**Hand-over after the customer visit: enclosed drum screen**

The customer runs compost and mixed-waste plants and needs an enclosed trommel screen that takes out the fines and sends the oversize on. Their present open screens fill the sheds with dust. I expect 20 machines a year. Price matters, but so does uptime: a middle-range product.

**Work**
- Cut between 60 and 80 mm, with at least 10 m² of open hole area.
- Up to 1 t of material in the drum. It must start and stop loaded.
- Two shifts a day, about 4,000 hours a year.
- The feed belt needs a round mouth of at least 1.3 m.

**Site**
- A steel stand falls 4 degrees towards the discharge. It has M24 holes in two rows 2,460 mm apart, four to a row at 2,000 mm. Its rails are 2,200 mm clear apart.
- The fines hopper lies between the rails, 6.0 m long and centred on the holes. Fines must land in it.
- Room, square to the stand and with doors shut: 8.0 m long, 3.2 m wide, 3.0 m high. The crane lifts 10 t.
- Unheated, damp and dusty, -10 to 40 °C. Electrics to IP55, from a 400 V, 63 A three-phase outlet.

**People**
- Operators look at the screen from both sides every shift. An open door must not fall shut on the slope, and no hand may reach the drum through it (ISO 13857).
- Worn screen surface and running gear must be changed on the stand, with the drum left in the machine. The drum must not roll while someone works on it.
- The site fences the machine and wires its own pull cords.

**Our shop**
We are a plate and welding shop. Our lathes cannot swing anything near the drum's diameter, and our saw takes no rolled H-sections.

# The design

**What the drum has to survive**

At about 12 rpm, 4,000 hours are 2.9 million turns a year. Every weld that the weight reverses must therefore stay below its fatigue limit. I estimate the drum at 4.3 t. With 1 t of charge that is 52 kN, and on the 4 degree slope 52 x sin 4° = 3.6 kN pushes it downhill.

**Carrying and turning the drum**

1. *No central shaft.* Over 6.8 m a shaft would see 52 x 6.8 / 8 = 44 kN m. At 40 MPa in rotating bending that takes a solid bar of 225 mm, weighing 2.1 t, with spokes in the path of feed and waste. Instead, two tyres of 2,240 mm lie on four rollers, 31 degrees either side of the bottom. Each roller carries 52 / (4 x cos 31°) = 15 kN at rest.

2. *Friction drive.* We cannot machine a gear ring of over 2 m. A chain ring could be laser cut in segments, but its chain would need oil on a dusty site. Two geared motors of 7.5 kW drive the near rollers at 66 rpm, so the drum turns at 66 x 206.5 / 1,120 = 12 rpm, 40% of the speed at which material sticks to the wall. They give 2 x 1,030 x 1,120 / 206.5 = 11.2 kN m. One tonne with its centre 0.75 m to the side asks 7.4 kN m.

3. *Two drives, not one.* The near pair carries 30 kN, so on average the charge needs a friction of 7.4 / 1.12 / 30 = 0.22, and full torque 0.33. Driving takes load off one of the two, which then needs about 0.34 for the charge and would slip at full torque. Polyurethane on dry steel gives about 0.5. One driven roller at its resting 15 kN would need 0.44 and 0.67. The track must stay free of oil and paint.

4. *Bought treads.* Press-on polyurethane tyres, 413 x 178 mm and rated 4,000 kg, sit on ductile iron centres. While driving, I estimate 21 kN on the worst one, 54% of its rating.

5. *Brakes on the motors.* They hold 2 x 40 x 22 x 1,120 / 206.5 = 9.5 kN m at the drum. One row of four panels taken out with its lifters unbalances it by about 3.0 kN m. With the near end on jacks the brakes do not act, and three neighbouring rows out would roll the drum with 6.0 kN m. The far shell therefore carries two lugs, between tyre and end wall. Before jacking, the drum is inched until they stand level with its axis, and a ratchet strap of 25 kN is shackled from each down to the base's lifting lug below it. At a lever of 1.04 m one strap takes 6.0 / 1.04 = 5.8 kN, either way; the 1 t shackle on the drum's lug carries 9.8 kN. Straps and shackles go with the machine, but aren't in the model yet.

**Tyres without a big lathe**

6. Each tyre is a welded box: a 25 mm rolled band of S355 on two rings of six 15 mm arcs. The track and thrust face are ground on the finished drum, with 0.4 mm of stock. The arcs' rims are bevelled to a 2 mm land and welded through, because the roller load crosses those seams at every turn.

**Stopping the creep downhill**

7. Two thrust wheels stand at the outer face of each tyre. A pair on both sides of one tyre would be simpler, but between tyre and end wall there are only 122 mm for a 200 mm wheel. The total play is 5 mm. If the drum alone warms by 30 K, the 6,224 mm between the thrust faces grows 2.2 mm, so it is not pinched.

**A screen that can be changed**

8. A perforated one-piece drum would have to be lifted out when worn. I use a cage of six channels and three hoops, with 24 bolted panels of 10 mm S355. Each has 138 holes of 70 mm: 24 x 138 x 3,848 mm² = 12.7 m² open.

9. Cup square bolts are held by slots in the panels and tightened from outside. The end bolts sit 75 mm from the ends of each bay, so little of a beam is left unbraced. The panels pass out through the open discharge end.

10. Lifters of 70 mm angle share half of these bolts, one row on each beam. The lip at the feed end leaves a 1,520 mm mouth.

**Keeping dust in and hands out**

11. The end walls stand inboard of the tyres, so rollers and drives are outside the dust. A folded EPDM lip closes the gap to each shell. The walls are split in three tiers: a plate that follows the drum below its centre could not be lowered over it.

12. The hood is four 1,400 mm sections of 3 mm sheet, with a door on each side. All doors hinge on the downhill edge, so they fall open. Behind each is a grille with 20 mm slots, at least 160 mm from the drum.

**Base**

13. H-beams 200 mm deep are welded from plate, as we cannot saw rolled ones. The opening for fines is 2,150 x 5,440 mm, crossed by two 100 mm square tubes, and plates at 60 degrees guide material to it.

**Making it, at 20 a year**

- Plate parts: laser cut, with large rings in segments that nest on a sheet. No dies.
- Shells and tyre bands: rolled, one thickness, one seam.
- Beams and lifters: sawn from channel and angle and drilled in a jig. The standard rolled 140 x 60 channel has a 7 mm back, so the 10 mm one is a special order.
- Panels: holes cut flat, then rolled, with flat bolting edges.
- Hood skins and side walls: folded on the brake.
- Roller centres: sand cast with draft and fillets, then bored and broached.
- Shafts, pins and thrust wheels: turned.
- Bought: geared motors, UCP214 bearing blocks, taper bearings, treads, seals, hinges, starter, fasteners.

**Assembly**

1. Weld and paint the base with its pads, seats and lower walls.
2. Bolt down the four roller sets and the thrust rollers, and fit the lower seal arcs.
3. Weld the drum, grind tracks and thrust faces, paint the rest, and bolt in panels and lifters.
4. Lower the drum and set the thrust play.
5. Slide on the geared motors and pin their torque arms.
6. Lower the hood sections; fit filler plates, upper seals, grilles and doors.
7. Wire up, check both motors' direction, run empty.

**Check against the brief**

The model that follows still lacks stronger cage beams, the panel carrier, the lifting arm for the roller sets, a way out for the thrust rollers, and the straps and shackles. All of these hold up its release.

| Target | Verdict |
|---|---|
| Cut 60 to 80 mm | Met: 70 mm holes; long thin pieces can still pass |
| Open area 10 m² | Met: 12.7 m² |
| 1 t, started and stopped loaded | Met by calculation on torque, 7.4 of 11.2 kN m, and on dry grip, 0.34 of about 0.5; to be tested |
| 4,000 h a year | Missed on my estimate: 62 MPa of stress range at the beam ends against 0.737 x 80 = 59 for a tee joint welded through (EN 1993-1-9). The beams need a stronger section before release, then a test |
| Mouth 1.3 m | Met: 1.52 m |
| Stand | Met: holes match, in rows 2,460 mm apart, four at 2,000 mm |
| Fines into the hopper | Met: 2,150 x 5,440 mm, within 2,200 x 6,000 mm |
| 8.0 x 3.2 x 3.0 m | Met: 7.04 x 2.85 x 2.68 m |
| 10 t crane | Met: 8.3 t |
| 400 V, 63 A, IP55 | Met: 15 kW, about 29 A. Motors and starter are IP55. The plug is IP66/IP67 when locked into an outlet of the same rating; the IP44 kind would fall short |
| -10 to 40 °C | Play met; grip on a damp track to be tested |
| Dust | To be tested: mouth and discharge end are open, so the site's chutes must close round them, with extraction; the buyer is still to be asked |
| Doors and hands | Met: doors fall open; 20 mm slots need 120 mm, and have 160 |
| Screen changed on the stand | Missed for now, then to be tested: the panels come out through the discharge end, but the farthest nuts are reached at arm's length. A loose panel can crush someone, so a carrier must hold it while the last nuts come off and take it out through the discharge end; this has to be tried in the drum, and adds to the price |
| Rollers changed on the stand | Missed for now, then to be tested: the drum can be jacked 22 mm, but the roller hangs 87 mm below the long beam's top, so the set must be lifted over that beam and its lifting lug. The drum overhead bars a straight pull, so this needs a lifting arm that reaches in from the side, still to be worked out. So is the thrust rollers' way out: they have 24 mm of headroom under the shell, behind a 50 mm cheek |
| Drum held still | To be tested: met by calculation on a dry track only. For work on the screen the brakes hold 9.5 kN m against 2 x 3.0 = 6.0 with three neighbouring rows out, the worst case. The drum, then 3.3 t, loads the near pair with 19 kN, so this takes a friction of 6.0 / 1.12 / 19 = 0.28 on average, and about 0.31 once the roller that it unloads slips and leaves more to the other. That isn't shown for a damp track; unless tests show it, the far shell needs strap lugs for every row. With the near end on jacks the brakes do not act, and the straps at the far end hold the 6.0 kN m either way, with 5.8 kN in a strap of 25 kN |
| Price | Not costed |

Weak spots that stay open:
- A steady charge above 1 t would take the beam ends further past their fatigue limit.
- There is one fixed drum speed.
- A panel weighs about 70 kg, and some nuts are 445 mm sideways from a hatch's edge. The time for a change is not worked out, nor is noise; the buyer needs both.
- Fines can settle on a narrow beam ledge inside each end wall, and on the two tubes across the outlet. Both need sloping covers.
- The roller nips are open, and the strap lugs turn outside the hood, where they can catch someone. The site's fence must enclose both, which the buyer has yet to confirm.

design.py (build123d, millimetres) builds the pieces and their assembly, and ends with product, the parts list, where each made piece names the folder of its shop programs. Its other words: bodies: what moves as one, the first standing still; joins: how the copies of a body hold; joints: a tree, each at 0 in the pose drawn; stops: copies that meet at the end of a range; couples: gears, screws, belts and cables; cables: drawn only; order: each copy with the way it comes from, and how far; show: about six seconds of the product at work; carries: the load of its use; yearly: how many are made in a year; spec: the ratings, loads, sizes and flows of such a product. Part 1 of 3:

FILE: design.py
"""Enclosed trommel screen: a perforated drum on four rollers, friction driven by two geared motors."""
from math import asin, atan, cos, degrees, hypot, radians, sin, tan

from build123d import *


# Base: welded H-beams, as the shop saws no rolled H section
BASE_L, BASE_W = 6660, 2550  # on site it is bolted to a stand that falls 4 degrees to the far end
BEAM_H, BEAM_W, FLANGE_T, WEB_T = 200, 200, 12, 10
BEAM_X = (BASE_W - BEAM_W) / 2
WEB_H, WEB_SPAN = BEAM_H - 2 * FLANGE_T, 2 * BEAM_X - WEB_T
CROSS_Y = (100, 510)
TIE, TIE_T, TIE_Y = 100, 5, 2400  # square tubes across the fines outlet
ANCHOR_D, ANCHOR_X, ANCHOR_PITCH = 26, 55, 2000  # for M24 anchors
EYE_W, EYE_H, EYE_T, EYE_HOLE, EYE_Y = 110, 160, 20, 45, 400  # lifting lugs, for a spreader beam

# Drum shells and tyres
DRUM_R, DRUM_T, MOUTH_R, LIP_Y, SHELL_PLAY = 1000, 10, 760, -80, 0.1
# No lathe here swings a solid tyre: it is a welded box, a band on two rings of arcs, ground true on the finished drum
TYRE_R, TYRE_W, TYRE_Y, TYRE_ARCS = 1120, 180, 225, 6
TYRE_PLATE, ARC_PLATE, TYRE_STOCK = 25, 15, 0.4  # as cut, and what is ground off the track and the thrust face
FACE_OUT, BACK_IN, VENT_D = 7, 10, 12  # the face ring stands out of the band and the back ring in, for the fillet welds
ROOT_FACE = 2  # the arcs' rims are bevelled down to this land and welded through to the band, as the rollers' load passes there at every turn
TYRE_BORE_R, FACE_Y = TYRE_R + TYRE_STOCK - TYRE_PLATE, TYRE_Y - FACE_OUT
ARC_R = TYRE_BORE_R - SHELL_PLAY
STRAP_R, STRAP_Y, STRAP_W, STRAP_T, STRAP_NOSE, STRAP_HOLE = 1050, 434, 80, 12, 25, 16  # lugs on the far shell, strapped to the base's lifting lugs while the near end is on jacks

# Support rollers: four, the near pair driven. Their nips are open, as sold: the site must fence them.
ROLLER_D, ROLLER_W, BAND_D, RIM_D = 413, 178, 305, 285.8  # press-on tyre 16 1/4 x 7 x 11 1/4 in, run at half its rating
BAND_FIT = 0.1
RIM_T, DISC_T, HUB_D, HUB_STEP, HUB_L = 16, 24, 126, 5, 220
DISC_HOLE, DISC_HOLE_R, DISC_HOLES, CAST_DRAFT, CAST_FILLET = 38, 98, 6, 2, 6
CRADLE = 31  # degrees from the vertical
TREAD_SQUEEZE = 1.5  # the treads flatten under the drum's weight
CENTRES = TYRE_R + ROLLER_D / 2 - TREAD_SQUEEZE
ROLLER_Y = TYRE_Y + TYRE_W / 2
BLOCK_Y = (CROSS_Y[0], 465)
BLOCK_H, BLOCK_L, BLOCK_W, BLOCK_FOOT, BLOCK_BOLTS, BLOCK_R = 79.4, 266, 72, 27, 210, 77  # UCP214
INSERT_D, INSERT_L, INSERT_SHORT, RACE_D, RACE_W = 87, 74.6, 30.2, 106, 18
PAD_L, PAD_W, PAD_T = 290, 90, 40
STOP_T, STOP_H, STOP_SCREW_Z = 25, 80, 54  # carries the adjusting screw, and comes off with it still set, so that the roller set slides out
STOP_BOLTS, STOP_BOLT_Z, STOP_TAP = 56, 22, 24  # two M12 into the pad's end
ROLLER_X = CENTRES * sin(radians(CRADLE))
ROLLER_Z = BEAM_H + PAD_T + BLOCK_H
DRUM_Z = ROLLER_Z + CENTRES * cos(radians(CRADLE))

# Geared motors, hung on the roller shafts: 2 x 1030 N m at 66 rpm turn the drum at 12 rpm; a charge of 1 t asks two thirds of that
GEAR_Y, GEAR_W, SLEEVE_D, SLEEVE_L, GEAR_BORE = -130, 180, 80, 210, 60  # hollow shaft 60 H7, bore
GEAR_BACK, GEAR_NOSE, GEAR_FOOT, GEAR_TOP, GEAR_LUGS = 100, 195, 180, 95, ((70, 82), (160, 82))
MOTOR_LEAN, MOTOR_FLANGE, MOTOR_FLANGE_D, MOTOR_D, MOTOR_COWL, MOTOR_END = 36, 300, 300, 255, 600, 800
# Under each long fan cowl a brake of 40 N m stops the drum and holds it whenever the power is off
BOX_AT, BOX, BOX_OUT = 485, 120, 180  # terminal box
ARM_U, ARM_V, ARM_T, ARM_R = 67, 260, 25, 42  # torque arm's eye, along and below the motor's axis
ARM_PLATE_L, ARM_PLATE_W, ARM_PLATE_T, ARM_BOLTS = 195, 180, 15, (145, 130)
BUSH_D, BUSH_L, BUSH_BORE, BUSH_FIT = 45, 50, 16, 0.1
PIN_X = ROLLER_X + ARM_U * cos(radians(MOTOR_LEAN)) + ARM_V * sin(radians(MOTOR_LEAN))
PIN_Z = ROLLER_Z + ARM_U * sin(radians(MOTOR_LEAN)) - ARM_V * cos(radians(MOTOR_LEAN))
SHELF_W, SHELF_L, SHELF_T, SHELF_Z = 200, 280, 20, 60
STIFFENER_T, SNIPE = 10, 12  # under the shelves and behind the web
LUG_W, LUG_T, LUG_R, LUG_GAP = 120, 12, 26, BUSH_L + 0.3
LUG_SLOT = 26  # points at the roller shaft, so that the roller can be set 5 either way
RETAINER_D, RETAINER_T = 76, 15

# Roller shafts, measured from the near end of the base
JOURNAL_D, SEAT_D, COLLAR_D, SLIP, TIGHT, SHAFT_CHAMFER = 70, 80, 90, 0.03, 0.1, 1.5
DRIVE_START, IDLER_START, SHAFT_END = GEAR_Y - SLEEVE_L / 2 + 4, 52, 513
SEAT_START = ROLLER_Y - 50  # the key enters the hub before the tight seat does
ROLLER_KEY, GEAR_KEY = (22, 14, 160, 9), (18, 11, 140, 7)  # DIN 6885: width, height, length, depth in the shaft
KEY_HEADROOM = 0.4

# Thrust rollers: two at the outer face of each tyre
THRUST_ANGLE, THRUST_SEAT_R, THRUST_PLAY = 13, 1218, 5
WHEEL_D, WHEEL_H, WHEEL_Z = 200, 80, 82
SEAT_W, SEAT_L, SEAT_T, SEAT_Y = 300, 185, 20, 23
CHEEK_T, CHEEK_UP, CHEEK_SCREWS, REAR_CHEEK_Y = 15, 50, 140, 185
FOOT_W, FOOT_L, FOOT_T, FOOT_BOLTS, FOOT_SLOT = 280, 160, 20, (220, 90), 36  # the slots set a roller 10 either way
POST_D, SPIGOT_D, SPIGOT_L = 90, 50, 18
TAPER_BORE, TAPER_D, TAPER_T, CONE_B, CUP_B = 40, 80, 19.75, 18, 16  # bearing 30208
SEAL_SHAFT, SEAL_D, SEAL_W, CUP_Z, SPACER_L, SPACER_BORE = 50, 72, 8, 11, 20, 40.3
SEAL_FIT, SEAL_Z, THROAT_D = 0.1, 2.5, 54  # the seal is pressed onto a shoulder, lip outward, so that old grease can leave
GREASE_D, NIPPLE_Z, NIPPLE_TAP, NIPPLE_THREAD = 10, 62, 10, 5.5  # grease goes up the pin and down through both bearings
NUT_THREAD, NUT_PITCH, NUT_D, NUT_H = 35, 1.5, 52, 8  # shaft nut KM7, driven with its socket and set in locking compound
CAP_D, CAP_T, CAP_SPIGOT, CAP_BORE, CAP_BOLT_R = 124, 8, 79.8, 70, 52
SHIM_T = 0.5  # picked at fitting from 0.3 to 1, to leave 0.05 of end play
CONE_Z = CUP_Z + TAPER_T - CONE_B
STACK_TOP = CUP_Z + 2 * TAPER_T + SPACER_L
CAP_SPIGOT_L = WHEEL_H + SHIM_T - STACK_TOP
NUT_Z = STACK_TOP - TAPER_T + CONE_B
THRUST_Y = FACE_Y - (WHEEL_D + THRUST_PLAY) / 2

# Cage and screen panels
CAGE_Y, ROWS, BAYS = 570, 6, 4  # cage and panel count
CAGE_L = BASE_L - 2 * CAGE_Y
BAY = CAGE_L / BAYS
SHELL_L = CAGE_Y - LIP_Y - DRUM_T
RING_W, RING_T = 75, 15  # the cage's end rings
CHANNEL_W, CHANNEL_H, CHANNEL_T, LIFTER, LIFTER_T = 140, 60, 10, 70, 7
PANEL_GAP, PANEL_FLAT, PANEL_BOLTS, PANEL_BOLT_X = 8, 80, 4, 38
PANEL_BOLT_PITCH = 410  # the end bolts sit near the rings, so that little of a beam is left unbraced
NECK, NECK_L, DOME_D, DOME_H = 16, 12, 38, 8.5  # cup square bolts M16, DIN 603, tightened from outside alone
NECK_SLOT, NECK_HOLE = (17, 24, 2), 24  # the panels' slots hold the necks; with the wide holes they take up the errors of the welded cage
PANEL_L = BAY - PANEL_GAP
PANEL_OFF = PANEL_FLAT / sin(radians(180 / ROWS))  # the edges stay flat on the beams, so the arc is off centre
PANEL_R = DRUM_R - PANEL_OFF * cos(radians(180 / ROWS))
MESH_D, MESH_PITCH, MESH_ROW_PITCH, MESH_ROWS, MESH_COLUMNS = 70, 100, 85, 11, 13  # staggered, 45% open

# Housing
WALL_X, WALL_T, WALL_Y, WALL_Z, WALL_BEND, END_T = 1245, 5, 530, 970, 6, 8
HOUSE_L = BASE_L - 2 * WALL_Y
OPENING_R = DRUM_R + 22  # lets the drum be jacked off a roller
SECTIONS, SKIN_T, SKIN_BEND, RIB_W = 4, 3, 4, 60
SECTION_L = HOUSE_L / SECTIONS
SKIN_L = SECTION_L - 2 * WALL_T
EAVE_Z, TOP_Z, SHOULDER = 1930, 2620, 48
RIDGE_X = WALL_X - (TOP_Z - EAVE_Z) / tan(radians(SHOULDER))
BOLT_X = WALL_X + RIB_W / 2 + 3
FOOT_PITCH, SIDE_BOLTS_Z, SHOULDER_PITCH, TOP_BOLTS_X = 370, (1060, 1420, 1780), 320, (170, 510)
FILLER_X, FILLER_BOLTS_Z, BACKING_W, BACKING_T = 1215, (1125, 1320), 60, 12
SLIDE_W, SLIDE_X, SLIDE_ANGLE = 320, 1080, 60  # fines plates
CLAMP_R, SEAL_OUT_R, SEAL_BOLT_R, SEAL_ARCS, SEAL_BOLTS = 1028, 1068, 1048, 6, 4
RUBBER_T, RUBBER_SQUEEZE, CLAMP_T = 4, 0.8, 5  # thin, so that it folds and drags little
RUBBER_R, RUBBER_BEND, RUBBER_REACH = DRUM_R - 0.5, 20, 30  # the lip lies folded on the shell; free, it reaches 15 further in
CLAMP_Z = RUBBER_T - RUBBER_SQUEEZE
LOOP_D, LOOP_BEND, LOOP_W, LOOP_LEG, LOOP_FOOT, LOOP_RISE, LOOP_X = 16, 32, 130, 135, 80, 55, 895
LOOP_RIB_L, LOOP_RIB_H, LOOP_RIB_T = 880, 40, 5  # inside the hood, under each foot of a loop
HOOD_EYE_L, HOOD_EYE_H, HOOD_EYE_HOLE = 70, 54, 24  # on the back of each end plate, above the seam, for a third sling leg that keeps an end section level

# Inspection doors: four a side, all hinged on the downhill edge, so that they stay open
DOOR_W, DOOR_H, DOOR_T, DOOR_Z, DOOR_LAP, DOOR_GAP = 450, 500, 4, 1420, 25, 6
HATCH_W, HATCH_H = DOOR_W - 2 * DOOR_LAP, DOOR_H - 2 * DOOR_LAP
GASKET_W, GASKET_T, GASKET_EDGE = 8, 8, 7  # soft sponge of 12 kPa, squeezed by a quarter when latched
GRILLE_T, GRILLE_GAP, GRILLE_SLOT, GRILLE_PITCH = 3, 2, (20, 120), (35, 132)  # keeps hands 160 from the drum, ISO 13857; unscrewed for service
STRIP_L, STRIP_W, STRIP_T, GRILLE_SCREWS, GRILLE_SCREW_IN = 430, 50, 8, 260, 13  # behind the hatch's upper and lower edge
DOOR_FACE = DOOR_GAP + DOOR_T
HINGE_D, HINGE_L, HINGE_PIN, HINGE_PITCH, HINGE_X, HINGE_Y = 16, 80, 9, 260, 12, DOOR_W / 2 + 10
LATCH_Y, LATCH_L, LATCH_W, LATCH_T, LATCH_GRIP, LATCH_BEND, LATCH_HOLE = -70, 240, 25, 5, 40, 6, 10.3
KEEPER_Y, KEEPER_T, KEEPER_OUT, KEEPER_H, KEEPER_FLOOR = -255, 10, 32, 56, 15
KEEPER_SEAT, KEEPER_RAMP = 12, 8  # its upright face, and the degrees of the slope above
KEEPER_PAD_W, KEEPER_PAD_H, KEEPER_PAD_T = 40, 50, 5  # stiffens the skin under the keeper
LATCH_TAIL, REST_D, REST_L, REST_X = 40, 8, 12, 28  # a pin over the tail keeps the bar level when the door is open, or parks it past upright
REST_Y = (LATCH_W + REST_D) / 2 + 0.3
LATCH_FACE = DOOR_FACE + 0.25  # the bar slides on the door, and presses on its edge

# Motor starter on the left wall, with its cables
STARTER_W, STARTER_H, STARTER_DEPTH, STARTER_Y, STARTER_Z, STARTER_SCREWS = 360, 360, 160, 2500, 640, (300, 400)
RAIL_L, RAIL_W, RAIL_T, EARTH_X, EARTH_LUG_L, EARTH_LUG_T, EARTH_D = 460, 40, 12, -210, 34, 1.5, 7
GLANDS, GLAND_PITCH, GLAND_L, CABLE_D = 5, 60, 22, 13
DUCT, DUCT_T, DUCT_L, GROMMET_BORE, GROMMET_L = 40, 2, 1500, 28, 15
CROSS_DUCT_Y, SIDE_DUCT_Y = 470, 1390
LEAD_D, PLUG_D, PLUG_L, PLUG_X, PLUG_Y = 21, 100, 250, -1390, 3500  # supply lead, with an IEC 60309 plug of 63 A

CLEAR = {6: 6.6, 8: 9, 10: 11, 12: 14, 16: 18, 20: 22}  # clearance holes
HEX = {6: (10, 4, 5.2), 8: (13, 5.3, 6.8), 10: (16, 6.4, 8.4), 12: (18, 7.5, 10.8), 16: (24, 10, 14.8), 20: (30, 12.5, 18)}  # flats, head, nut
LOCK_WASHER, LOCK_T = {16: (30.7, 17), 20: (39, 21.4)}, 3.4  # wedge-locking pairs, DIN 25201; M6 to M12 screws in tapped holes go in with locking compound
UP = (Align.CENTER, Align.CENTER, Align.MIN)
DOWN = (Align.CENTER, Align.CENTER, Align.MAX)


def polar(r, angle):
    return r * cos(radians(angle)), r * sin(radians(angle))


def spread(count, pitch):
    return [(k - (count - 1) / 2) * pitch for k in range(count)]


def grid(across, along):
    return [(x, y) for x in spread(2, across) for y in spread(2, along)]


def arc_band(inner, outer, angle):
    """A ring's sector, centred on +x."""
    with BuildSketch() as band:
        Circle(outer)
        Circle(inner, mode=Mode.SUBTRACT)
        Polygon((0, 0), polar(2 * outer, -angle / 2), (2 * outer, 0), polar(2 * outer, angle / 2), align=None, mode=Mode.INTERSECT)
    return band.sketch


def folded(line, thickness, radius):
    """The section of a sheet bent along its middle line."""
    with BuildSketch() as section:
        with BuildLine():
            FilletPolyline(*line, radius=radius + thickness / 2)
        trace(line_width=thickness)
    return section.sketch


def turned(profile):
    """A solid of revolution about z from (diameter, z) corners."""
    with BuildPart() as part:
        with BuildSketch(Plane.XZ):
            Polygon(*[(d / 2, z) for d, z in profile], align=None)
        revolve(axis=Axis.Z)
    return part.part


def ring(outer, inner, height):
    with BuildPart() as part:
        Cylinder(outer / 2, height, align=UP)
        Hole(inner / 2)
    return part.part


def plate(width, length, thickness, holes=(), d=0):
    with BuildPart() as part:
        Box(width, length, thickness, align=UP)
        if holes:
            with Locations(*holes):
                Hole(d / 2)
    return part.part


# ---- Base
def make_top_flange():
    return plate(BEAM_W, BASE_L, FLANGE_T)


def make_sole_flange():
    return plate(BEAM_W, BASE_L, FLANGE_T, [(ANCHOR_X, y) for y in spread(4, ANCHOR_PITCH)], ANCHOR_D)


def make_long_web():
    return plate(WEB_H, BASE_L, WEB_T)


def make_cross_flange():
    return plate(BASE_W - 2 * BEAM_W, BEAM_W, FLANGE_T)


def make_cross_web():
    return plate(WEB_SPAN, WEB_H, WEB_T)


def square_tube(size, wall, length):
    with BuildPart() as tube:
        with BuildSketch(Plane.YZ):
            RectangleRounded(size, size, 2 * wall)
            RectangleRounded(size - 2 * wall, size - 2 * wall, wall, mode=Mode.SUBTRACT)
        extrude(amount=length / 2, both=True)
    return tube.part


def make_cross_tie():
    return square_tube(TIE, TIE_T, WEB_SPAN)


def make_cable_duct():
    return square_tube(DUCT, DUCT_T, DUCT_L)


def make_lifting_lug():
    with BuildPart() as lug:
        with BuildSketch():
            Rectangle(EYE_W, EYE_H - EYE_W / 2, align=(Align.CENTER, Align.MIN))
            with Locations((0, EYE_H - EYE_W / 2)):
                Circle(EYE_W / 2)
                Circle(EYE_HOLE / 2, mode=Mode.SUBTRACT)
        extrude(amount=EYE_T)
    return lug.part


PAD_HOLES = [(x, 0) for x in spread(2, BLOCK_BOLTS)]
STOP_HOLES = [(0, STOP_SCREW_Z - STOP_H / 2)]
STOP_BOLT_HOLES = [(x, STOP_BOLT_Z - STOP_H / 2) for x in spread(2, STOP_BOLTS)]
SEAT_HOLES = [(x, y + THRUST_Y - SEAT_Y - SEAT_L / 2) for x, y in grid(*FOOT_BOLTS)]
SEAT_X, SEAT_Z = THRUST_SEAT_R * sin(radians(THRUST_ANGLE)), DRUM_Z - THRUST_SEAT_R * cos(radians(THRUST_ANGLE))
CHEEK_HOLES = [(x, FOOT_T / 2) for x in spread(2, CHEEK_SCREWS)]


def make_bearing_pad():
    """Welded along its long sides; the stop block is bolted to its outer end."""
    with BuildPart() as pad:
        add(plate(PAD_L, PAD_W, PAD_T, PAD_HOLES, 20))
        with Locations(Plane.YZ.offset(PAD_L / 2)), Locations(*[(y, STOP_BOLT_Z) for y in spread(2, STOP_BOLTS)]):
            Hole(12 / 2, STOP_TAP)
            Hole(10.2 / 2, STOP_TAP + 6)
    return pad.part


def make_stop_block():
    with BuildPart() as stop:
        add(plate(PAD_W, STOP_H, STOP_T, STOP_HOLES, 20))
        with Locations(*STOP_BOLT_HOLES):
            Hole(CLEAR[12] / 2)
    return stop.part


def cheek(top, holes=()):
    """An upright plate under the sloping seat; its origin is level with the seat's face."""
    drop, slope = (SEAT_Z - BEAM_H) / cos(radians(THRUST_ANGLE)), tan(radians(THRUST_ANGLE))
    half = SEAT_W / 2
    with BuildPart() as part:
        with BuildSketch():
            Polygon((-half, half * slope - drop), (half, -half * slope - drop), (half, top), (-half, top), align=None)
        extrude(amount=CHEEK_T)
        if holes:
            with Locations(*holes):
                Hole(12 / 2)
    return part.part


def make_front_cheek():
    return cheek(CHEEK_UP, CHEEK_HOLES)


def make_rear_cheek():
    return cheek(-SEAT_T)


def make_thrust_seat():
    return plate(SEAT_W, SEAT_L, SEAT_T, SEAT_HOLES, 16)


def make_torque_shelf():
    return plate(SHELF_W, SHELF_L, SHELF_T)


OUTSTAND = (BEAM_W - WEB_T) / 2


def make_shelf_rib():
    """Ties a shelf to the flange below it; x runs away from the web."""
    with BuildPart() as rib:
        Box(OUTSTAND, SHELF_Z - SHELF_T - FLANGE_T, STIFFENER_T, align=(Align.MIN, Align.MIN, Align.MIN))
        chamfer(rib.edges().filter_by(Axis.Z).group_by(Axis.X)[0].sort_by(Axis.Y)[0], SNIPE)
    return rib.part


def make_web_stiffener():
    with BuildPart() as stiffener:
        Box(OUTSTAND, WEB_H, STIFFENER_T, align=(Align.MIN, Align.MIN, Align.MIN))
        chamfer(stiffener.edges().filter_by(Axis.Z).group_by(Axis.X)[0], SNIPE)
    return stiffener.part


def lug_outline(width, reach, radius):
    """A triangle with a round nose about the origin, its foot at y = -reach."""
    with BuildSketch() as lug:
        with BuildLine():
            nose = CenterArc((0, 0), radius, 20, 140)
            Polyline(nose @ 1, (-width / 2, -reach), (width / 2, -reach), nose @ 0)
        make_face()
    return lug.sketch


def make_torque_lug():
    with BuildPart() as lug:
        extrude(lug_outline(LUG_W, PIN_Z - SHELF_Z, LUG_R), LUG_T)
        with BuildSketch():
            SlotOverall(LUG_SLOT, BUSH_BORE + 0.5, rotation=90 + MOTOR_LEAN + degrees(atan(ARM_U / ARM_V)))
        extrude(amount=LUG_T, mode=Mode.SUBTRACT)
    return lug.part


# ---- Housing
WALL_LINE = [(WALL_X - WALL_T / 2, BEAM_H), (WALL_X - WALL_T / 2, WALL_Z - WALL_T / 2), (WALL_X + RIB_W, WALL_Z - WALL_T / 2)]
FOOT_BOLTS_Y = spread(4, FOOT_PITCH)
WALL_BOLTS_Y = [middle + y for middle in spread(SECTIONS, SECTION_L) for y in FOOT_BOLTS_Y]
SEAL_ANGLES = [90 + k * 360 / SEAL_ARCS + 180 / SEAL_ARCS for k in range(SEAL_ARCS)]
SEAL_BOLT_ANGLES = spread(SEAL_BOLTS, 360 / SEAL_ARCS / SEAL_BOLTS)
SEAL_HOLES = [polar(SEAL_BOLT_R, a) for a in SEAL_BOLT_ANGLES]


def hood_corners(out):
    """Foot, eave and ridge of the hood's right half, so far outside the skin."""
    return [(WALL_X + out, WALL_Z), (WALL_X + out, EAVE_Z + out * tan(radians(45 - SHOULDER / 2))),
            (RIDGE_X + out * tan(radians(SHOULDER / 2)), TOP_Z + out)]


def both_sides(points):
    return points + [(-x, z) for x, z in reversed(points)]

def seal_holes(low, high):
    """The seal's screws in an end wall tier between two heights."""
    points = [polar(SEAL_BOLT_R, middle + a) for middle in SEAL_ANGLES for a in SEAL_BOLT_ANGLES]
    return [(x, DRUM_Z + z) for x, z in points if low < DRUM_Z + z < high]


SKIN_LINE = both_sides([(WALL_X + RIB_W, WALL_Z + SKIN_T / 2), (WALL_X - SKIN_T / 2, WALL_Z + SKIN_T / 2), *hood_corners(-SKIN_T / 2)[1:]])
SHOULDER_MIDDLE = (Vector(hood_corners(RIB_W / 2)[1]) + Vector(hood_corners(RIB_W / 2)[2])) / 2
RIB_HOLES = ([(BOLT_X, z) for z in SIDE_BOLTS_Z] + [(x, TOP_Z + RIB_W / 2) for x in TOP_BOLTS_X]
             + [tuple(SHOULDER_MIDDLE + Vector(polar(s, -SHOULDER)))[:2] for s in spread(3, SHOULDER_PITCH)])
LOWER_TAPS, UPPER_TAPS = seal_holes(0, WALL_Z), seal_holes(DRUM_Z, TOP_Z)
FILLER_TAPS = [(x, z) for x, z in seal_holes(WALL_Z, DRUM_Z) if x > 0]

BACKING_L, BACKING_X, BACKING_Z = DRUM_Z - WALL_Z - 20, WALL_X - SKIN_T - BACKING_W / 2, (DRUM_Z + WALL_Z) / 2
BACKING_HOLES = [(FILLER_X - BACKING_X, z - BACKING_Z) for z in FILLER_BOLTS_Z]


def make_side_wall():
    with BuildPart() as wall:
        with BuildSketch(Plane.XZ):
            add(folded(WALL_LINE, WALL_T, WALL_BEND))
        extrude(amount=HOUSE_L / 2, both=True)
        with Locations(*[(BOLT_X, y, WALL_Z) for y in WALL_BOLTS_Y]):
            Hole(CLEAR[12] / 2, WALL_T)
    return wall.part


def make_fines_plate():
    return plate(SLIDE_W, HOUSE_L - 2 * WALL_T - 1, WALL_T)


def tier(outline, taps, holes=()):
    """A tier of an end wall, cut round the drum and tapped for the seal's screws."""
    with BuildPart() as wall:
        with BuildSketch():
            Polygon(*outline, align=None)
            with Locations((0, DRUM_Z)):
                Circle(OPENING_R, mode=Mode.SUBTRACT)
        extrude(amount=END_T, dir=(0, 0, 1))
        with Locations(*taps):
            Hole(8 / 2)
        if holes:
            with Locations(*holes):
                Hole(CLEAR[12] / 2)
    return wall.part


def make_lower_end_wall():
    return tier(both_sides([(WALL_X - WALL_T, BEAM_H), (WALL_X - WALL_T, WALL_Z)]), LOWER_TAPS)


def make_filler_plate():
    edge = WALL_X - SKIN_T - 1
    return tier([(0, WALL_Z + 1), (edge, WALL_Z + 1), (edge, DRUM_Z - 1), (0, DRUM_Z - 1)], FILLER_TAPS, [(FILLER_X, z) for z in FILLER_BOLTS_Z])


def make_hood_end():
    return tier(both_sides([(WALL_X - SKIN_T, DRUM_Z), (WALL_X - SKIN_T, WALL_Z), *hood_corners(RIB_W)]), UPPER_TAPS)


def make_backing_strip():
    return plate(BACKING_W, BACKING_L, BACKING_T, BACKING_HOLES, 12)


RAIL_HOLES = [(x, 0) for x in (*spread(2, STARTER_SCREWS[0]), EARTH_X)]  # the upper rail's third hole is for the site's own bonding


def make_starter_rail():
    return plate(RAIL_L, RAIL_W, RAIL_T, RAIL_HOLES, 8)


def make_hood_skin():
    with BuildPart() as skin:
        with BuildSketch(Plane.XZ):
            add(folded(SKIN_LINE, SKIN_T, SKIN_BEND))
        extrude(amount=SKIN_L / 2, both=True)
        with Locations((0, 0, DOOR_Z)):
            Box(3 * WALL_X, HATCH_W, HATCH_H, mode=Mode.SUBTRACT)
        with Locations(*[(x, y, WALL_Z + SKIN_T) for x in (BOLT_X, -BOLT_X) for y in FOOT_BOLTS_Y]):
            Hole(CLEAR[12] / 2, SKIN_T)
    return skin.part


def make_hood_rib():
    """Half of the flange by which two hood sections are bolted together."""
    with BuildPart() as rib:
        with BuildSketch():
            Polygon(*hood_corners(RIB_W), (0, TOP_Z + RIB_W), (0, TOP_Z - SKIN_T), *reversed(hood_corners(-SKIN_T)), align=None)
            with Locations(*RIB_HOLES):
                Circle(CLEAR[12] / 2, mode=Mode.SUBTRACT)
        extrude(amount=WALL_T)
    return rib.part


def make_lifting_loop():
    """Its feet lie on z = 0 and point to +x, down the hood's shoulder."""
    run, rise = polar(LOOP_LEG, LOOP_RISE)
    half = [(LOOP_FOOT, -LOOP_W / 2, LOOP_D / 2), (0, -LOOP_W / 2, LOOP_D / 2), (-run, -LOOP_W / 2, LOOP_D / 2 + rise)]
    with BuildPart() as loop:
        with BuildLine() as path:
            FilletPolyline(*half, *[(x, -y, z) for x, y, z in reversed(half)], radius=LOOP_BEND)
        with BuildSketch(Plane(half[0], z_dir=(-1, 0, 0))):
            Circle(LOOP_D / 2)
        sweep(path=path.line)
    return loop.part


def make_loop_rib():
    return plate(LOOP_RIB_L, LOOP_RIB_H, LOOP_RIB_T)


def make_hood_eye():
    """x runs away from the end plate."""
    with BuildPart() as eye:
        with BuildSketch() as outline:
            Rectangle(HOOD_EYE_L, HOOD_EYE_H, align=Align.MIN)
            fillet(outline.vertices().group_by(Axis.X)[-1], 20)
            with Locations((HOOD_EYE_L - HOOD_EYE_H / 2, HOOD_EYE_H / 2)):
                Circle(HOOD_EYE_HOLE / 2, mode=Mode.SUBTRACT)
        extrude(amount=END_T)
    return eye.part


def make_drum_seal():
    """A length of lip profile, punched through its clamp; six butt together to a closed ring."""
    half = RUBBER_T / 2
    with BuildPart() as seal:
        with BuildSketch(Plane.XZ.rotated((0, 0, -180 / SEAL_ARCS))):
            add(folded([(SEAL_OUT_R, half), (RUBBER_R + half, half), (RUBBER_R + half, RUBBER_REACH)], RUBBER_T, RUBBER_BEND))
        revolve(axis=Axis.Z, revolution_arc=360 / SEAL_ARCS)
        with Locations(*SEAL_HOLES):
            Hole(CLEAR[8] / 2)
    return seal.part


def make_seal_clamp():
    with BuildPart() as clamp:
        extrude(arc_band(CLAMP_R, SEAL_OUT_R, 360 / SEAL_ARCS - 0.1), CLAMP_T)
        with Locations(*SEAL_HOLES):
            Hole(CLEAR[8] / 2)
    return clamp.part


# ---- Doors: x runs toward the hinges, z out of the hood, y up on the right side and down on the left
STRIP_HOLES = [(x, -GRILLE_SCREW_IN) for x in spread(2, GRILLE_SCREWS)]
LATCH_LINE = [(LATCH_TAIL, LATCH_T / 2), (-LATCH_L, LATCH_T / 2), (-LATCH_L, LATCH_GRIP)]


def make_door():
    with BuildPart() as door:
        with BuildSketch():
            RectangleRounded(DOOR_W, DOOR_H, 5)
            with Locations((LATCH_Y, 0)):
                Circle(8.5 / 2, mode=Mode.SUBTRACT)
            with Locations((LATCH_Y + REST_X, REST_Y)):
                Circle(REST_D / 2 + 0.1, mode=Mode.SUBTRACT)
        extrude(amount=DOOR_T)
    return door.part


def make_door_gasket():
    with BuildPart() as gasket:
        with BuildSketch():
            outside = RectangleRounded(DOOR_W - 2 * GASKET_EDGE, DOOR_H - 2 * GASKET_EDGE, GASKET_W + 5)
            RectangleRounded(outside.width - 2 * GASKET_W, outside.rectangle_height - 2 * GASKET_W, 5, mode=Mode.SUBTRACT)
        extrude(amount=GASKET_T)
    return gasket.part


def make_door_grille():
    with BuildPart() as grille:
        with BuildSketch():
            RectangleRounded(HATCH_W - 2 * GRILLE_GAP, HATCH_H - 2 * GRILLE_GAP, 5)
            with GridLocations(*GRILLE_PITCH, 11, 3):
                RectangleRounded(*GRILLE_SLOT, 5, mode=Mode.SUBTRACT)
            with Locations(*grid(GRILLE_SCREWS, HATCH_H - 2 * GRILLE_SCREW_IN)):
                Circle(CLEAR[6] / 2, mode=Mode.SUBTRACT)
        extrude(amount=GRILLE_T)
    return grille.part


def make_grille_strip():
    return plate(STRIP_L, STRIP_W, STRIP_T, STRIP_HOLES, 6)


def make_latch_pin():
    """Plug welded from behind the door."""
    with BuildPart() as pin:
        Cylinder(REST_D / 2, REST_L)
    return pin.part


def make_latch_bar():
    with BuildPart() as bar:
        with BuildSketch(Plane.XZ):
            add(folded(LATCH_LINE, LATCH_T, LATCH_BEND))
        extrude(amount=LATCH_W / 2, both=True)
        Hole(LATCH_HOLE / 2)
    return bar.part


def make_keeper_pad():
    return plate(KEEPER_PAD_W, KEEPER_PAD_H, KEEPER_PAD_T)


def make_latch_keeper():
    """A hook, open upward, whose sloping mouth draws the bar in; x runs out of the hood."""
    front, top = LATCH_FACE + LATCH_T, KEEPER_H - KEEPER_FLOOR
    mouth = front + (top - KEEPER_SEAT) * tan(radians(KEEPER_RAMP))
    with BuildPart() as keeper:
        with BuildSketch():
            Polygon((KEEPER_PAD_T, -KEEPER_FLOOR), (KEEPER_OUT, -KEEPER_FLOOR), (KEEPER_OUT, top), (mouth, top),
                    (front, KEEPER_SEAT), (front, 0), (KEEPER_PAD_T, 0), align=None)
        extrude(amount=KEEPER_T)
    return keeper.part


# ---- Drum: z runs along its axis
PANEL_BOLTS_Z = spread(PANEL_BOLTS, PANEL_BOLT_PITCH)
BEAM_HOLES = [(y, middle + z) for y in (PANEL_BOLT_X, -PANEL_BOLT_X) for middle in spread(BAYS, BAY) for z in PANEL_BOLTS_Z]
MESH = [(arc, z) for k, arc in enumerate(spread(MESH_ROWS, MESH_ROW_PITCH)) for z in spread(MESH_COLUMNS - k % 2, MESH_PITCH)]


def make_shell():
    return ring(2 * DRUM_R, 2 * (DRUM_R - DRUM_T), SHELL_L)


def make_tyre():
    """Drawn down on its two rings while its seam is still open, and welded cold. The track stays bare and dry."""
    return ring(2 * TYRE_R, 2 * TYRE_BORE_R, TYRE_W)


def tyre_arc(thickness):
    """Six are clamped round the shell, pull it round, and are welded to it and end to end. The band's weld fills the bevel, and ends in a 5 mm fillet."""
    with BuildPart() as arc:
        extrude(arc_band(DRUM_R + SHELL_PLAY, ARC_R, 360 / TYRE_ARCS), thickness)
        chamfer(arc.edges().group_by(Axis.Z)[-1].filter_by(GeomType.CIRCLE).group_by(SortBy.RADIUS)[-1], thickness - ROOT_FACE)
    return arc.part


def make_tyre_face_arc():
    return tyre_arc(ARC_PLATE - TYRE_STOCK)


def make_tyre_back_arc():
    with BuildPart() as arc:
        add(tyre_arc(ARC_PLATE))
        with Locations((TYRE_BORE_R - ARC_PLATE - 2 * VENT_D, 0)):
            Hole(VENT_D / 2)
    return arc.part


def make_lip_half():
    with BuildPart() as lip:
        extrude(arc_band(MOUTH_R, DRUM_R, 180), DRUM_T)
    return lip.part


def make_strap_lug():
    """y runs away from the drum's axis; the foot follows the shell."""
    with BuildPart() as lug:
        with BuildSketch():
            add(lug_outline(STRAP_W, STRAP_R - DRUM_R + 2, STRAP_NOSE))
            Circle(STRAP_HOLE / 2, mode=Mode.SUBTRACT)
            with Locations((0, -STRAP_R)):
                Circle(DRUM_R + SHELL_PLAY, mode=Mode.SUBTRACT)
        extrude(amount=STRAP_T)
    return lug.part


def make_cage_ring_arc():
    with BuildPart() as arc:
        extrude(arc_band(DRUM_R + SHELL_PLAY, DRUM_R + RING_W, 360 / ROWS), RING_T)
    return arc.part


def bow(inner, outer, straight):
    """The span from one beam to the next: an arc that runs out straight at both ends."""
    with BuildSketch() as span:
        add(arc_band(inner, outer, 360 / ROWS))
        with Locations(*[Rot(0, 0, side * 180 / ROWS) * Pos((inner + outer) / 2, side * straight / 2) for side in (1, -1)]):
            Rectangle(outer - inner, straight)
    return span.sketch


def make_hoop_arc():
    with BuildPart() as arc:
        extrude(bow(PANEL_R + 1, PANEL_R + CHANNEL_H, PANEL_FLAT - CHANNEL_W / 2), RING_T)
    return arc.part


def make_cage_beam():
    with BuildPart() as beam:
        with BuildSketch():
            Rectangle(CHANNEL_W, CHANNEL_H, align=(Align.CENTER, Align.MIN))
            with Locations((0, CHANNEL_T)):
                Rectangle(CHANNEL_W - 2 * CHANNEL_T, CHANNEL_H, align=(Align.CENTER, Align.MIN), mode=Mode.SUBTRACT)
        extrude(amount=CAGE_L / 2, both=True)
        with Locations(Plane.XZ), Locations(*BEAM_HOLES):
            Hole(NECK_HOLE / 2, 2 * CHANNEL_T)
    return beam.part


def make_lifter():
    with BuildPart() as lifter:
        with BuildSketch():
            Rectangle(LIFTER, LIFTER, align=Align.MIN)
            with Locations((LIFTER_T, LIFTER_T)):
                Rectangle(LIFTER, LIFTER, align=Align.MIN, mode=Mode.SUBTRACT)
        extrude(amount=PANEL_L / 2, both=True)
        with Locations(Plane.YZ), Locations(*[(PANEL_BOLT_X, z) for z in PANEL_BOLTS_Z]):
            Hole(NECK_HOLE / 2, 2 * LIFTER_T)
    return lifter.part


def make_screen_panel():
    """Rolled about z, with a flat bolting edge on each side. The edges grip the beams metal to metal, and so brace the cage."""
    middle = PANEL_R - DRUM_T / 2
    with BuildPart() as panel:
        extrude(bow(PANEL_R - DRUM_T, PANEL_R, PANEL_FLAT - PANEL_GAP / 2), PANEL_L / 2, both=True)
        with BuildSketch(*[Rot(0, 0, side * 180 / ROWS) * Pos(middle, side * (PANEL_FLAT - PANEL_BOLT_X), z) * Rot(0, 90, 0) for side in (1, -1) for z in PANEL_BOLTS_Z]):
            RectangleRounded(*NECK_SLOT)
        extrude(amount=DRUM_T, both=True, mode=Mode.SUBTRACT)
        with Locations(*[Rot(0, 0, arc / radians(middle)) * Pos(middle, 0, z) * Rot(0, 90, 0) for arc, z in MESH]):
            Cylinder(MESH_D / 2, 2 * DRUM_T, mode=Mode.SUBTRACT)
    return panel.part


# ---- Rollers and drive
DISC_HOLES_AT = [polar(DISC_HOLE_R, (k + 0.5) * 360 / DISC_HOLES) for k in range(DISC_HOLES)]
DRAFT_RUN = (ROLLER_W - DISC_T) / 2 * tan(radians(CAST_DRAFT))
RECESS = [(RIM_D / 2 - RIM_T + DRAFT_RUN, ROLLER_W / 2), (RIM_D / 2 - RIM_T, DISC_T / 2),
          (HUB_D / 2 + HUB_STEP + DRAFT_RUN, DISC_T / 2), (HUB_D / 2 + HUB_STEP, ROLLER_W / 2)]  # stays as cast


def roller_body(half_section):
    """A wheel from the half of its section on one side of the web."""
    with BuildPart() as body:
        with BuildSketch(Plane.XZ) as section:
            Polygon(*half_section, *[(r, -z) for r, z in reversed(half_section) if z], align=None)
            fillet([v for v in section.vertices() if abs(v.Y) == DISC_T / 2], CAST_FILLET)
        revolve(axis=Axis.Z)
    return body.part


def keyway_top(bore, key):
    return bore / 2 - key[3] + key[1] + KEY_HEADROOM


def make_roller_centre():
    with BuildPart() as roller:
        add(roller_body([(RIM_D / 2, ROLLER_W / 2), *RECESS, (HUB_D / 2, ROLLER_W / 2), (HUB_D / 2, HUB_L / 2), (SEAT_D / 2, HUB_L / 2)]))
        circles = roller.edges().filter_by(GeomType.CIRCLE)
        chamfer([e for e in circles if e.radius > RIM_D / 2 - 1 or e.radius < SEAT_D / 2 + 1], SHAFT_CHAMFER)
        with Locations(*DISC_HOLES_AT):
            Hole(DISC_HOLE / 2)
        Box(keyway_top(SEAT_D, ROLLER_KEY), ROLLER_KEY[0], HUB_L, align=(Align.MIN, Align.CENTER, Align.CENTER), mode=Mode.SUBTRACT)
    return roller.part


def shaft_profile(driven):
    """(diameter, z) corners of a roller shaft; each step up ends in a chamfer."""
    steps = [(GEAR_BORE - SLIP, DRIVE_START), (JOURNAL_D - SLIP, GEAR_Y + SLEEVE_L / 2)] if driven else [(JOURNAL_D - SLIP, IDLER_START)]
    steps += [(SEAT_D - 1, BLOCK_Y[0] + INSERT_SHORT), (SEAT_D + TIGHT, SEAT_START), (COLLAR_D, ROLLER_Y + HUB_L / 2)]
    collar_end, c = BLOCK_Y[1] - INSERT_SHORT, SHAFT_CHAMFER
    corners = [(0, steps[0][1])]
    for d, z in steps:
        corners += [(corners[-1][0], z)] if corners[-1][0] else []
        corners += [(max(d - 2 * c, corners[-1][0]), z), (d, z + c)]
    corners += [(COLLAR_D, collar_end - c), (COLLAR_D - 2 * c, collar_end), (JOURNAL_D - SLIP, collar_end),
                (JOURNAL_D - SLIP, SHAFT_END - c), (JOURNAL_D - SLIP - 2 * c, SHAFT_END), (0, SHAFT_END)]
    return list(dict.fromkeys(corners))


IDLER_KEYWAYS = [(SEAT_D, ROLLER_Y, ROLLER_KEY)]
DRIVE_KEYWAYS = IDLER_KEYWAYS + [(GEAR_BORE, GEAR_Y, GEAR_KEY)]
END_TAP, END_CENTRE, IDLER_CENTRE = 48, 24, 8


def roller_shaft(driven):
    with BuildPart() as shaft:
        add(turned(shaft_profile(driven)))
        for d, z, (width, _, length, depth) in DRIVE_KEYWAYS if driven else IDLER_KEYWAYS:
            with BuildSketch(Plane.YZ.offset(d / 2 - depth)), Locations((0, z)):
                SlotOverall(length, width, rotation=90)
            extrude(amount=2 * depth, mode=Mode.SUBTRACT)
        start, centre = (DRIVE_START, END_CENTRE) if driven else (IDLER_START, IDLER_CENTRE)
        with Locations((0, 0, start)):
            Cone(centre / 2, 0, centre / 2 / tan(radians(30)), align=UP, mode=Mode.SUBTRACT)
            if driven:  # tapped for the retainer's bolt
                Cylinder(20 / 2, END_TAP, align=UP, mode=Mode.SUBTRACT)
                Cylinder(17.5 / 2, END_TAP + 8, align=UP, mode=Mode.SUBTRACT)
    return shaft.part


def make_drive_shaft():
    return roller_shaft(True)


def make_idler_shaft():
    return roller_shaft(False)


def make_shaft_retainer():
    return ring(RETAINER_D, CLEAR[20], RETAINER_T)


def make_torque_plate():
    return plate(ARM_PLATE_L, ARM_PLATE_W, ARM_PLATE_T, grid(*ARM_BOLTS), CLEAR[16])


ARM_REACH = ARM_V - GEAR_FOOT - ARM_PLATE_T


def make_torque_eye():
    with BuildPart() as eye:
        extrude(lug_outline(ARM_PLATE_L - 40, ARM_REACH, ARM_R), ARM_T)
        Hole((BUSH_D - BUSH_FIT) / 2)
    return eye.part


# ---- Thrust rollers: z points at the drum's axis
PIN_THREAD_Z, PIN_TOP = WHEEL_Z + NUT_Z, WHEEL_Z + WHEEL_H - 2

PIN_RELIEF = (NUT_THREAD - 2.4, PIN_THREAD_Z - 3, PIN_THREAD_Z)  # diameter, from, to

PIN_PROFILE = [(0, -SPIGOT_L), (SPIGOT_D - 2.5, -SPIGOT_L), (SPIGOT_D - 0.5, 1 - SPIGOT_L), (SPIGOT_D - 0.5, 0), (POST_D, 0), (POST_D, WHEEL_Z - 6), (POST_D - 4, WHEEL_Z - 4),
               (SEAL_SHAFT, WHEEL_Z - 4), (SEAL_SHAFT, WHEEL_Z + CONE_Z - 2), (SEAL_SHAFT - 1.5, WHEEL_Z + CONE_Z), (TAPER_BORE - 0.02, WHEEL_Z + CONE_Z),
               (TAPER_BORE - 0.02, PIN_RELIEF[1] - 1), (TAPER_BORE - 2, PIN_RELIEF[1]), (PIN_RELIEF[0], PIN_RELIEF[1]), (PIN_RELIEF[0], PIN_RELIEF[2]),
               (NUT_THREAD, PIN_RELIEF[2]), (NUT_THREAD, PIN_TOP - 1), (NUT_THREAD - 2, PIN_TOP), (0, PIN_TOP)]
GREASE_DEPTH, NIPPLE = PIN_TOP - NIPPLE_Z + 6, Pos(0, -POST_D / 2, NIPPLE_Z) * Rot(90, 0, 0)
CUP_SEAT = TAPER_D - 0.03
CAP_HOLES = [polar(CAP_BOLT_R, 45 + 90 * k) for k in range(4)]
CAP_TAP, WHEEL_CHAMFER = 14, 3


def make_thrust_foot():
    with BuildPart() as foot:
        with BuildSketch():
            RectangleRounded(FOOT_W, FOOT_L, 10)
            Circle(SPIGOT_D / 2, mode=Mode.SUBTRACT)
            with Locations(*grid(*FOOT_BOLTS)):
                SlotOverall(FOOT_SLOT, CLEAR[16], rotation=90, mode=Mode.SUBTRACT)
        extrude(amount=FOOT_T)
    return foot.part


def make_thrust_pin():
    with BuildPart() as pin:
        add(turned(PIN_PROFILE))
        with Locations((0, 0, PIN_TOP)):
            Hole(GREASE_D / 2, GREASE_DEPTH)
        with Locations(NIPPLE):
            Hole(10 / 2, NIPPLE_TAP)
            Hole(9 / 2, POST_D / 2)
    return pin.part


def make_thrust_wheel():
    with BuildPart() as wheel:
        Cylinder(WHEEL_D / 2, WHEEL_H, align=UP)
        chamfer(wheel.edges().filter_by(GeomType.CIRCLE), WHEEL_CHAMFER)
        Hole(THROAT_D / 2)
        with Locations((0, 0, WHEEL_H)):
            Hole(SEAL_D / 2, WHEEL_H - SEAL_Z)
            Hole(CUP_SEAT / 2, WHEEL_H - CUP_Z)
            Cone(CUP_SEAT / 2, CUP_SEAT / 2 + 1, 1, align=DOWN, mode=Mode.SUBTRACT)
            with Locations(*CAP_HOLES):
                Hole(6 / 2, CAP_TAP)
                Hole(5 / 2, CAP_TAP + 4)
    return wheel.part


def make_bearing_spacer():
    return ring(SEAL_SHAFT, SPACER_BORE, SPACER_L)


def make_cap_shim():
    with BuildPart() as shim:
        add(ring(CAP_D, TAPER_D + 1, SHIM_T))
        with Locations(*CAP_HOLES):
            Hole(CLEAR[6] / 2)
    return shim.part


def make_thrust_cap():
    """Its spigot bears on the upper cup."""
    with BuildPart() as cap:
        Cylinder(CAP_D / 2, CAP_T, align=UP)
        chamfer(cap.edges().group_by(Axis.Z)[-1], 1)
        Cylinder(CAP_SPIGOT / 2, CAP_SPIGOT_L, align=DOWN)
        Cylinder(CAP_BORE / 2, CAP_SPIGOT_L, align=DOWN, mode=Mode.SUBTRACT)
        with Locations(*CAP_HOLES):
            Hole(CLEAR[6] / 2)
    return cap.part


# ---- Bought parts
def make_bolt(d, length):
    flats, head, _ = HEX[d]
    with BuildPart() as bolt:
        with BuildSketch():
            RegularPolygon(flats / 2, 6, major_radius=False)
        extrude(amount=head)
        Cylinder(d / 2, length, align=DOWN)
    return bolt.part


def make_nut(d, collar=0):
    flats, _, height = HEX[d]
    with BuildPart() as nut:
        with BuildSketch():
            RegularPolygon(flats / 2, 6, major_radius=False)
        extrude(amount=height)
        if collar:
            Cylinder(0.45 * flats, height + collar, align=UP)
        Hole(d / 2)
    return nut.part


def make_panel_bolt():
    with BuildPart() as bolt:
        with BuildSketch(Plane.XZ):
            with BuildLine():
                Polyline((0, DOME_H), (0, 0), (DOME_D / 2, 0))
                TangentArc((0, DOME_H), (DOME_D / 2, 0), tangent=(1, 0))
            make_face()
        revolve(axis=Axis.Z)
        Box(NECK, NECK, NECK_L, align=DOWN)
        with Locations((0, 0, -NECK_L)):
            Cylinder(16 / 2, 50 - NECK_L, align=DOWN)
    return bolt.part


def make_panel_nut():
    with BuildPart() as nut:
        add(make_nut(16, 4.7))
        add(turned([(17, 0), (34.5, 0), (34.5, 2.4), (23, 4.5), (17, 4.5)]))  # flange
    return nut.part


def make_lock_washer(d):
    return ring(*LOCK_WASHER[d], LOCK_T)


def make_key(key):
    with BuildPart() as part:
        with BuildSketch():
            SlotOverall(key[2], key[0])
        extrude(amount=key[1])
    return part.part


def make_tread_band():
    return Pos(0, 0, -ROLLER_W / 2) * ring(BAND_D, RIM_D - BAND_FIT, ROLLER_W)


def make_roller_tread():
    with BuildPart() as tyre:
        Cylinder(ROLLER_D / 2, ROLLER_W)
        chamfer(tyre.edges().filter_by(GeomType.CIRCLE), 6)
        Hole(BAND_D / 2)
    return tyre.part


def make_pillow_block():
    with BuildPart() as block:
        with BuildSketch():
            RectangleRounded(BLOCK_L, BLOCK_W, 20)
            with Locations(*PAD_HOLES):
                SlotOverall(30, 25, mode=Mode.SUBTRACT)
        extrude(amount=BLOCK_FOOT)
        with BuildSketch(Plane.XZ):
            Rectangle(2 * BLOCK_R, BLOCK_H, align=(Align.CENTER, Align.MIN))
            with Locations((0, BLOCK_H)):
                Circle(BLOCK_R)
        extrude(amount=25, both=True)
        with Locations(Pos(0, 0, BLOCK_H) * Rot(0, 40, 0)):
            Cylinder(4, BLOCK_R + 10, align=UP)  # grease nipple
        with Locations(Pos(0, 0, BLOCK_H) * Rot(90, 0, 0)):
            Hole(INSERT_D / 2 + 0.05)
            Cylinder(RACE_D / 2 + 0.05, RACE_W + 0.1, mode=Mode.SUBTRACT)
            with Locations((0, 0, 25), (0, 0, -25)):
                Cylinder(60, 20, mode=Mode.SUBTRACT)  # down to the insert's seals
    return block.part


GRUBS = [Rot(0, 0, a) * Pos((JOURNAL_D - SLIP) / 2 + 10, 0, INSERT_L - INSERT_SHORT - 10) * Rot(0, 90, 0) for a in (60, -60)]


def make_block_ring():
    """The pillow block's inner ring, tapped for two grub screws at its long end."""
    with BuildPart() as inner:
        with Locations((0, 0, -INSERT_SHORT)):
            Cylinder(INSERT_D / 2, INSERT_L, align=UP)
        Cylinder(RACE_D / 2, RACE_W)  # the row of balls
        Hole(JOURNAL_D / 2)
        with Locations(*GRUBS):
            Cylinder(10 / 2, 12, align=DOWN, mode=Mode.SUBTRACT)
    return inner.part


def make_grub_screw():
    with BuildPart() as screw:
        Cylinder(10 / 2, 10, align=DOWN)
        chamfer(screw.edges().group_by(Axis.Z)[0], 0.6)
        with BuildSketch():
            RegularPolygon(2.5, 6, major_radius=False)
        extrude(amount=-4, mode=Mode.SUBTRACT)
    return screw.part


def make_gear_case():
    """The output's axis is y, the motor's x."""
    with BuildPart() as case:
        with BuildSketch(Plane.XZ) as side:
            with Locations((-GEAR_BACK, -GEAR_FOOT)):
                Rectangle(GEAR_BACK + GEAR_NOSE, GEAR_FOOT + GEAR_TOP, align=Align.MIN)
            fillet(side.vertices().group_by(Axis.X)[0].sort_by(Axis.Y)[-1], GEAR_TOP - 5)
            chamfer(side.vertices().group_by(Axis.Y)[0].sort_by(Axis.X)[0], 45)
        extrude(amount=GEAR_W / 2 - 8, both=True)
        fillet(case.faces().filter_by(Axis.Y).edges(), 8)
        with Locations((ARM_U, 0, -GEAR_FOOT)):
            Box(ARM_PLATE_L + 50, GEAR_W + 10, 24, align=UP)  # foot
        with Locations((-GEAR_BACK, 0, -75)):
            Box(20, GEAR_W + 10, 130, align=(Align.MIN, Align.CENTER, Align.CENTER))  # end foot
        with Locations(*[(ARM_U, y, 12 - GEAR_FOOT) for y in spread(2, GEAR_W + 10)]):
            Box(130, 12, 10, mode=Mode.SUBTRACT)  # recesses in the foot
        with Locations(*[(115, 0, z) for z in (-55, -25, 5, 35)]):
            Box(130, GEAR_W + 4, 12)  # ribs
        with Locations(Plane.XZ):
            with Locations(*GEAR_LUGS):
                Cylinder(20, GEAR_W)  # lugs along the top
                with Locations((0, 0, GEAR_W / 2), (0, 0, -GEAR_W / 2)):
                    Cylinder(8, 30, mode=Mode.SUBTRACT)
            Cylinder(80, GEAR_W + 10)
            with PolarLocations(72, 8, 22.5):
                Cylinder(17, GEAR_W + 10)  # bosses round the side flanges
            with PolarLocations(72, 8, 22.5), Locations((0, 0, GEAR_W / 2), (0, 0, -GEAR_W / 2)):
                Cylinder(6, 20, mode=Mode.SUBTRACT)  # tapped holes of the side flanges
            with Locations((0, 0, GEAR_W / 2 + 5), (0, 0, -GEAR_W / 2 - 5)):
                Cylinder(54, 10, mode=Mode.SUBTRACT)  # oil seals
            with Locations((35, -118, 0)):
                Cylinder(38, GEAR_W / 2, align=UP)  # cover of the bevel shaft
                with Locations((0, 0, GEAR_W / 2)):
                    Cylinder(7, 10, mode=Mode.SUBTRACT)
            Hole(SLEEVE_D / 2 + 0.05)
        with Locations(Plane.YZ.offset(GEAR_NOSE)):
            Cylinder(GEAR_W / 2, 16, align=UP)
            Cylinder(68, MOTOR_FLANGE - GEAR_NOSE, align=UP)  # adapter
        with Locations(Plane.YZ.offset(MOTOR_FLANGE)):
            Cylinder(MOTOR_FLANGE_D / 2, 16, align=DOWN)
            with Locations((0, 0, -16)):
                Cone(68, 110, 25, align=DOWN)
        with Locations((120, 0, GEAR_TOP)):
            Cylinder(11, 14, align=UP)  # breather
        with Locations(*[(ARM_U + x, y, -GEAR_FOOT) for x, y in grid(*ARM_BOLTS)]):
            Cylinder(16 / 2, 32, align=UP, mode=Mode.SUBTRACT)
    return case.part


def make_gear_sleeve():
    with BuildPart() as sleeve:
        Cylinder(SLEEVE_D / 2, SLEEVE_L)
        Hole(GEAR_BORE / 2)
        Box(keyway_top(GEAR_BORE, GEAR_KEY), GEAR_KEY[0], SLEEVE_L, align=(Align.MIN, Align.CENTER, Align.CENTER), mode=Mode.SUBTRACT)
    return sleeve.part


def make_motor():
    r = MOTOR_D / 2
    with BuildPart() as motor:
        with Locations(Plane.YZ.offset(MOTOR_FLANGE)):
            Cylinder(MOTOR_FLANGE_D / 2, 16, align=UP)
            Cylinder(r - 8, 50, align=UP)
            with PolarLocations(265 / 2 + 2, 4, 45):
                Cylinder(10, 26, align=UP)  # flange screws
        with BuildSketch(Plane.YZ.offset(MOTOR_FLANGE + 50)):
            Circle(r - 22)
            with PolarLocations(r - 14, 36):
                Rectangle(24, 6)
        extrude(amount=MOTOR_COWL - MOTOR_FLANGE - 50)
        with Locations(Plane.YZ.offset(MOTOR_FLANGE + 70)), PolarLocations(r - 12, 2, -140, 200):
            Box(28, 26, 200, align=UP)  # pads for feet
        with Locations(Plane.YZ.offset(MOTOR_COWL)):
            Cylinder(r, MOTOR_END - MOTOR_COWL, align=UP)
        fillet(motor.edges().group_by(Axis.X)[-1], 14)
        with BuildSketch(Plane.YZ.offset(MOTOR_END)):
            with GridLocations(22, 22, 8, 8):
                Rectangle(15, 15)
            Circle(r - 30, mode=Mode.INTERSECT)
        extrude(amount=-8, mode=Mode.SUBTRACT)  # fan grille
        with Locations((BOX_AT, 0, 0)):
            Box(BOX, BOX_OUT - 8, BOX, align=(Align.CENTER, Align.MIN, Align.CENTER))
            with Locations((0, BOX_OUT - 5, 0)):
                Box(BOX + 6, 10, BOX + 6)  # its lid
            with Locations((0, BOX_OUT - 32, -BOX / 2)):
                Cylinder(15, 22, align=DOWN)  # cable gland
            Cylinder(16, r + 6, align=UP)
            with Locations(Pos(0, 0, r + 26) * Rot(90, 0, 0)):
                Torus(17.5, 5)  # lifting eye
    return motor.part


def make_rubber_bush():
    with BuildPart() as bush:
        Cylinder(BUSH_D / 2, BUSH_L - 10)
        Cylinder(BUSH_BORE / 2 + 6, BUSH_L)
        Hole(BUSH_BORE / 2 + 0.1)
    return bush.part


def make_taper_cup():
    return turned([(65.5, 0), (TAPER_D, 0), (TAPER_D, CUP_B), (73.5, CUP_B)])
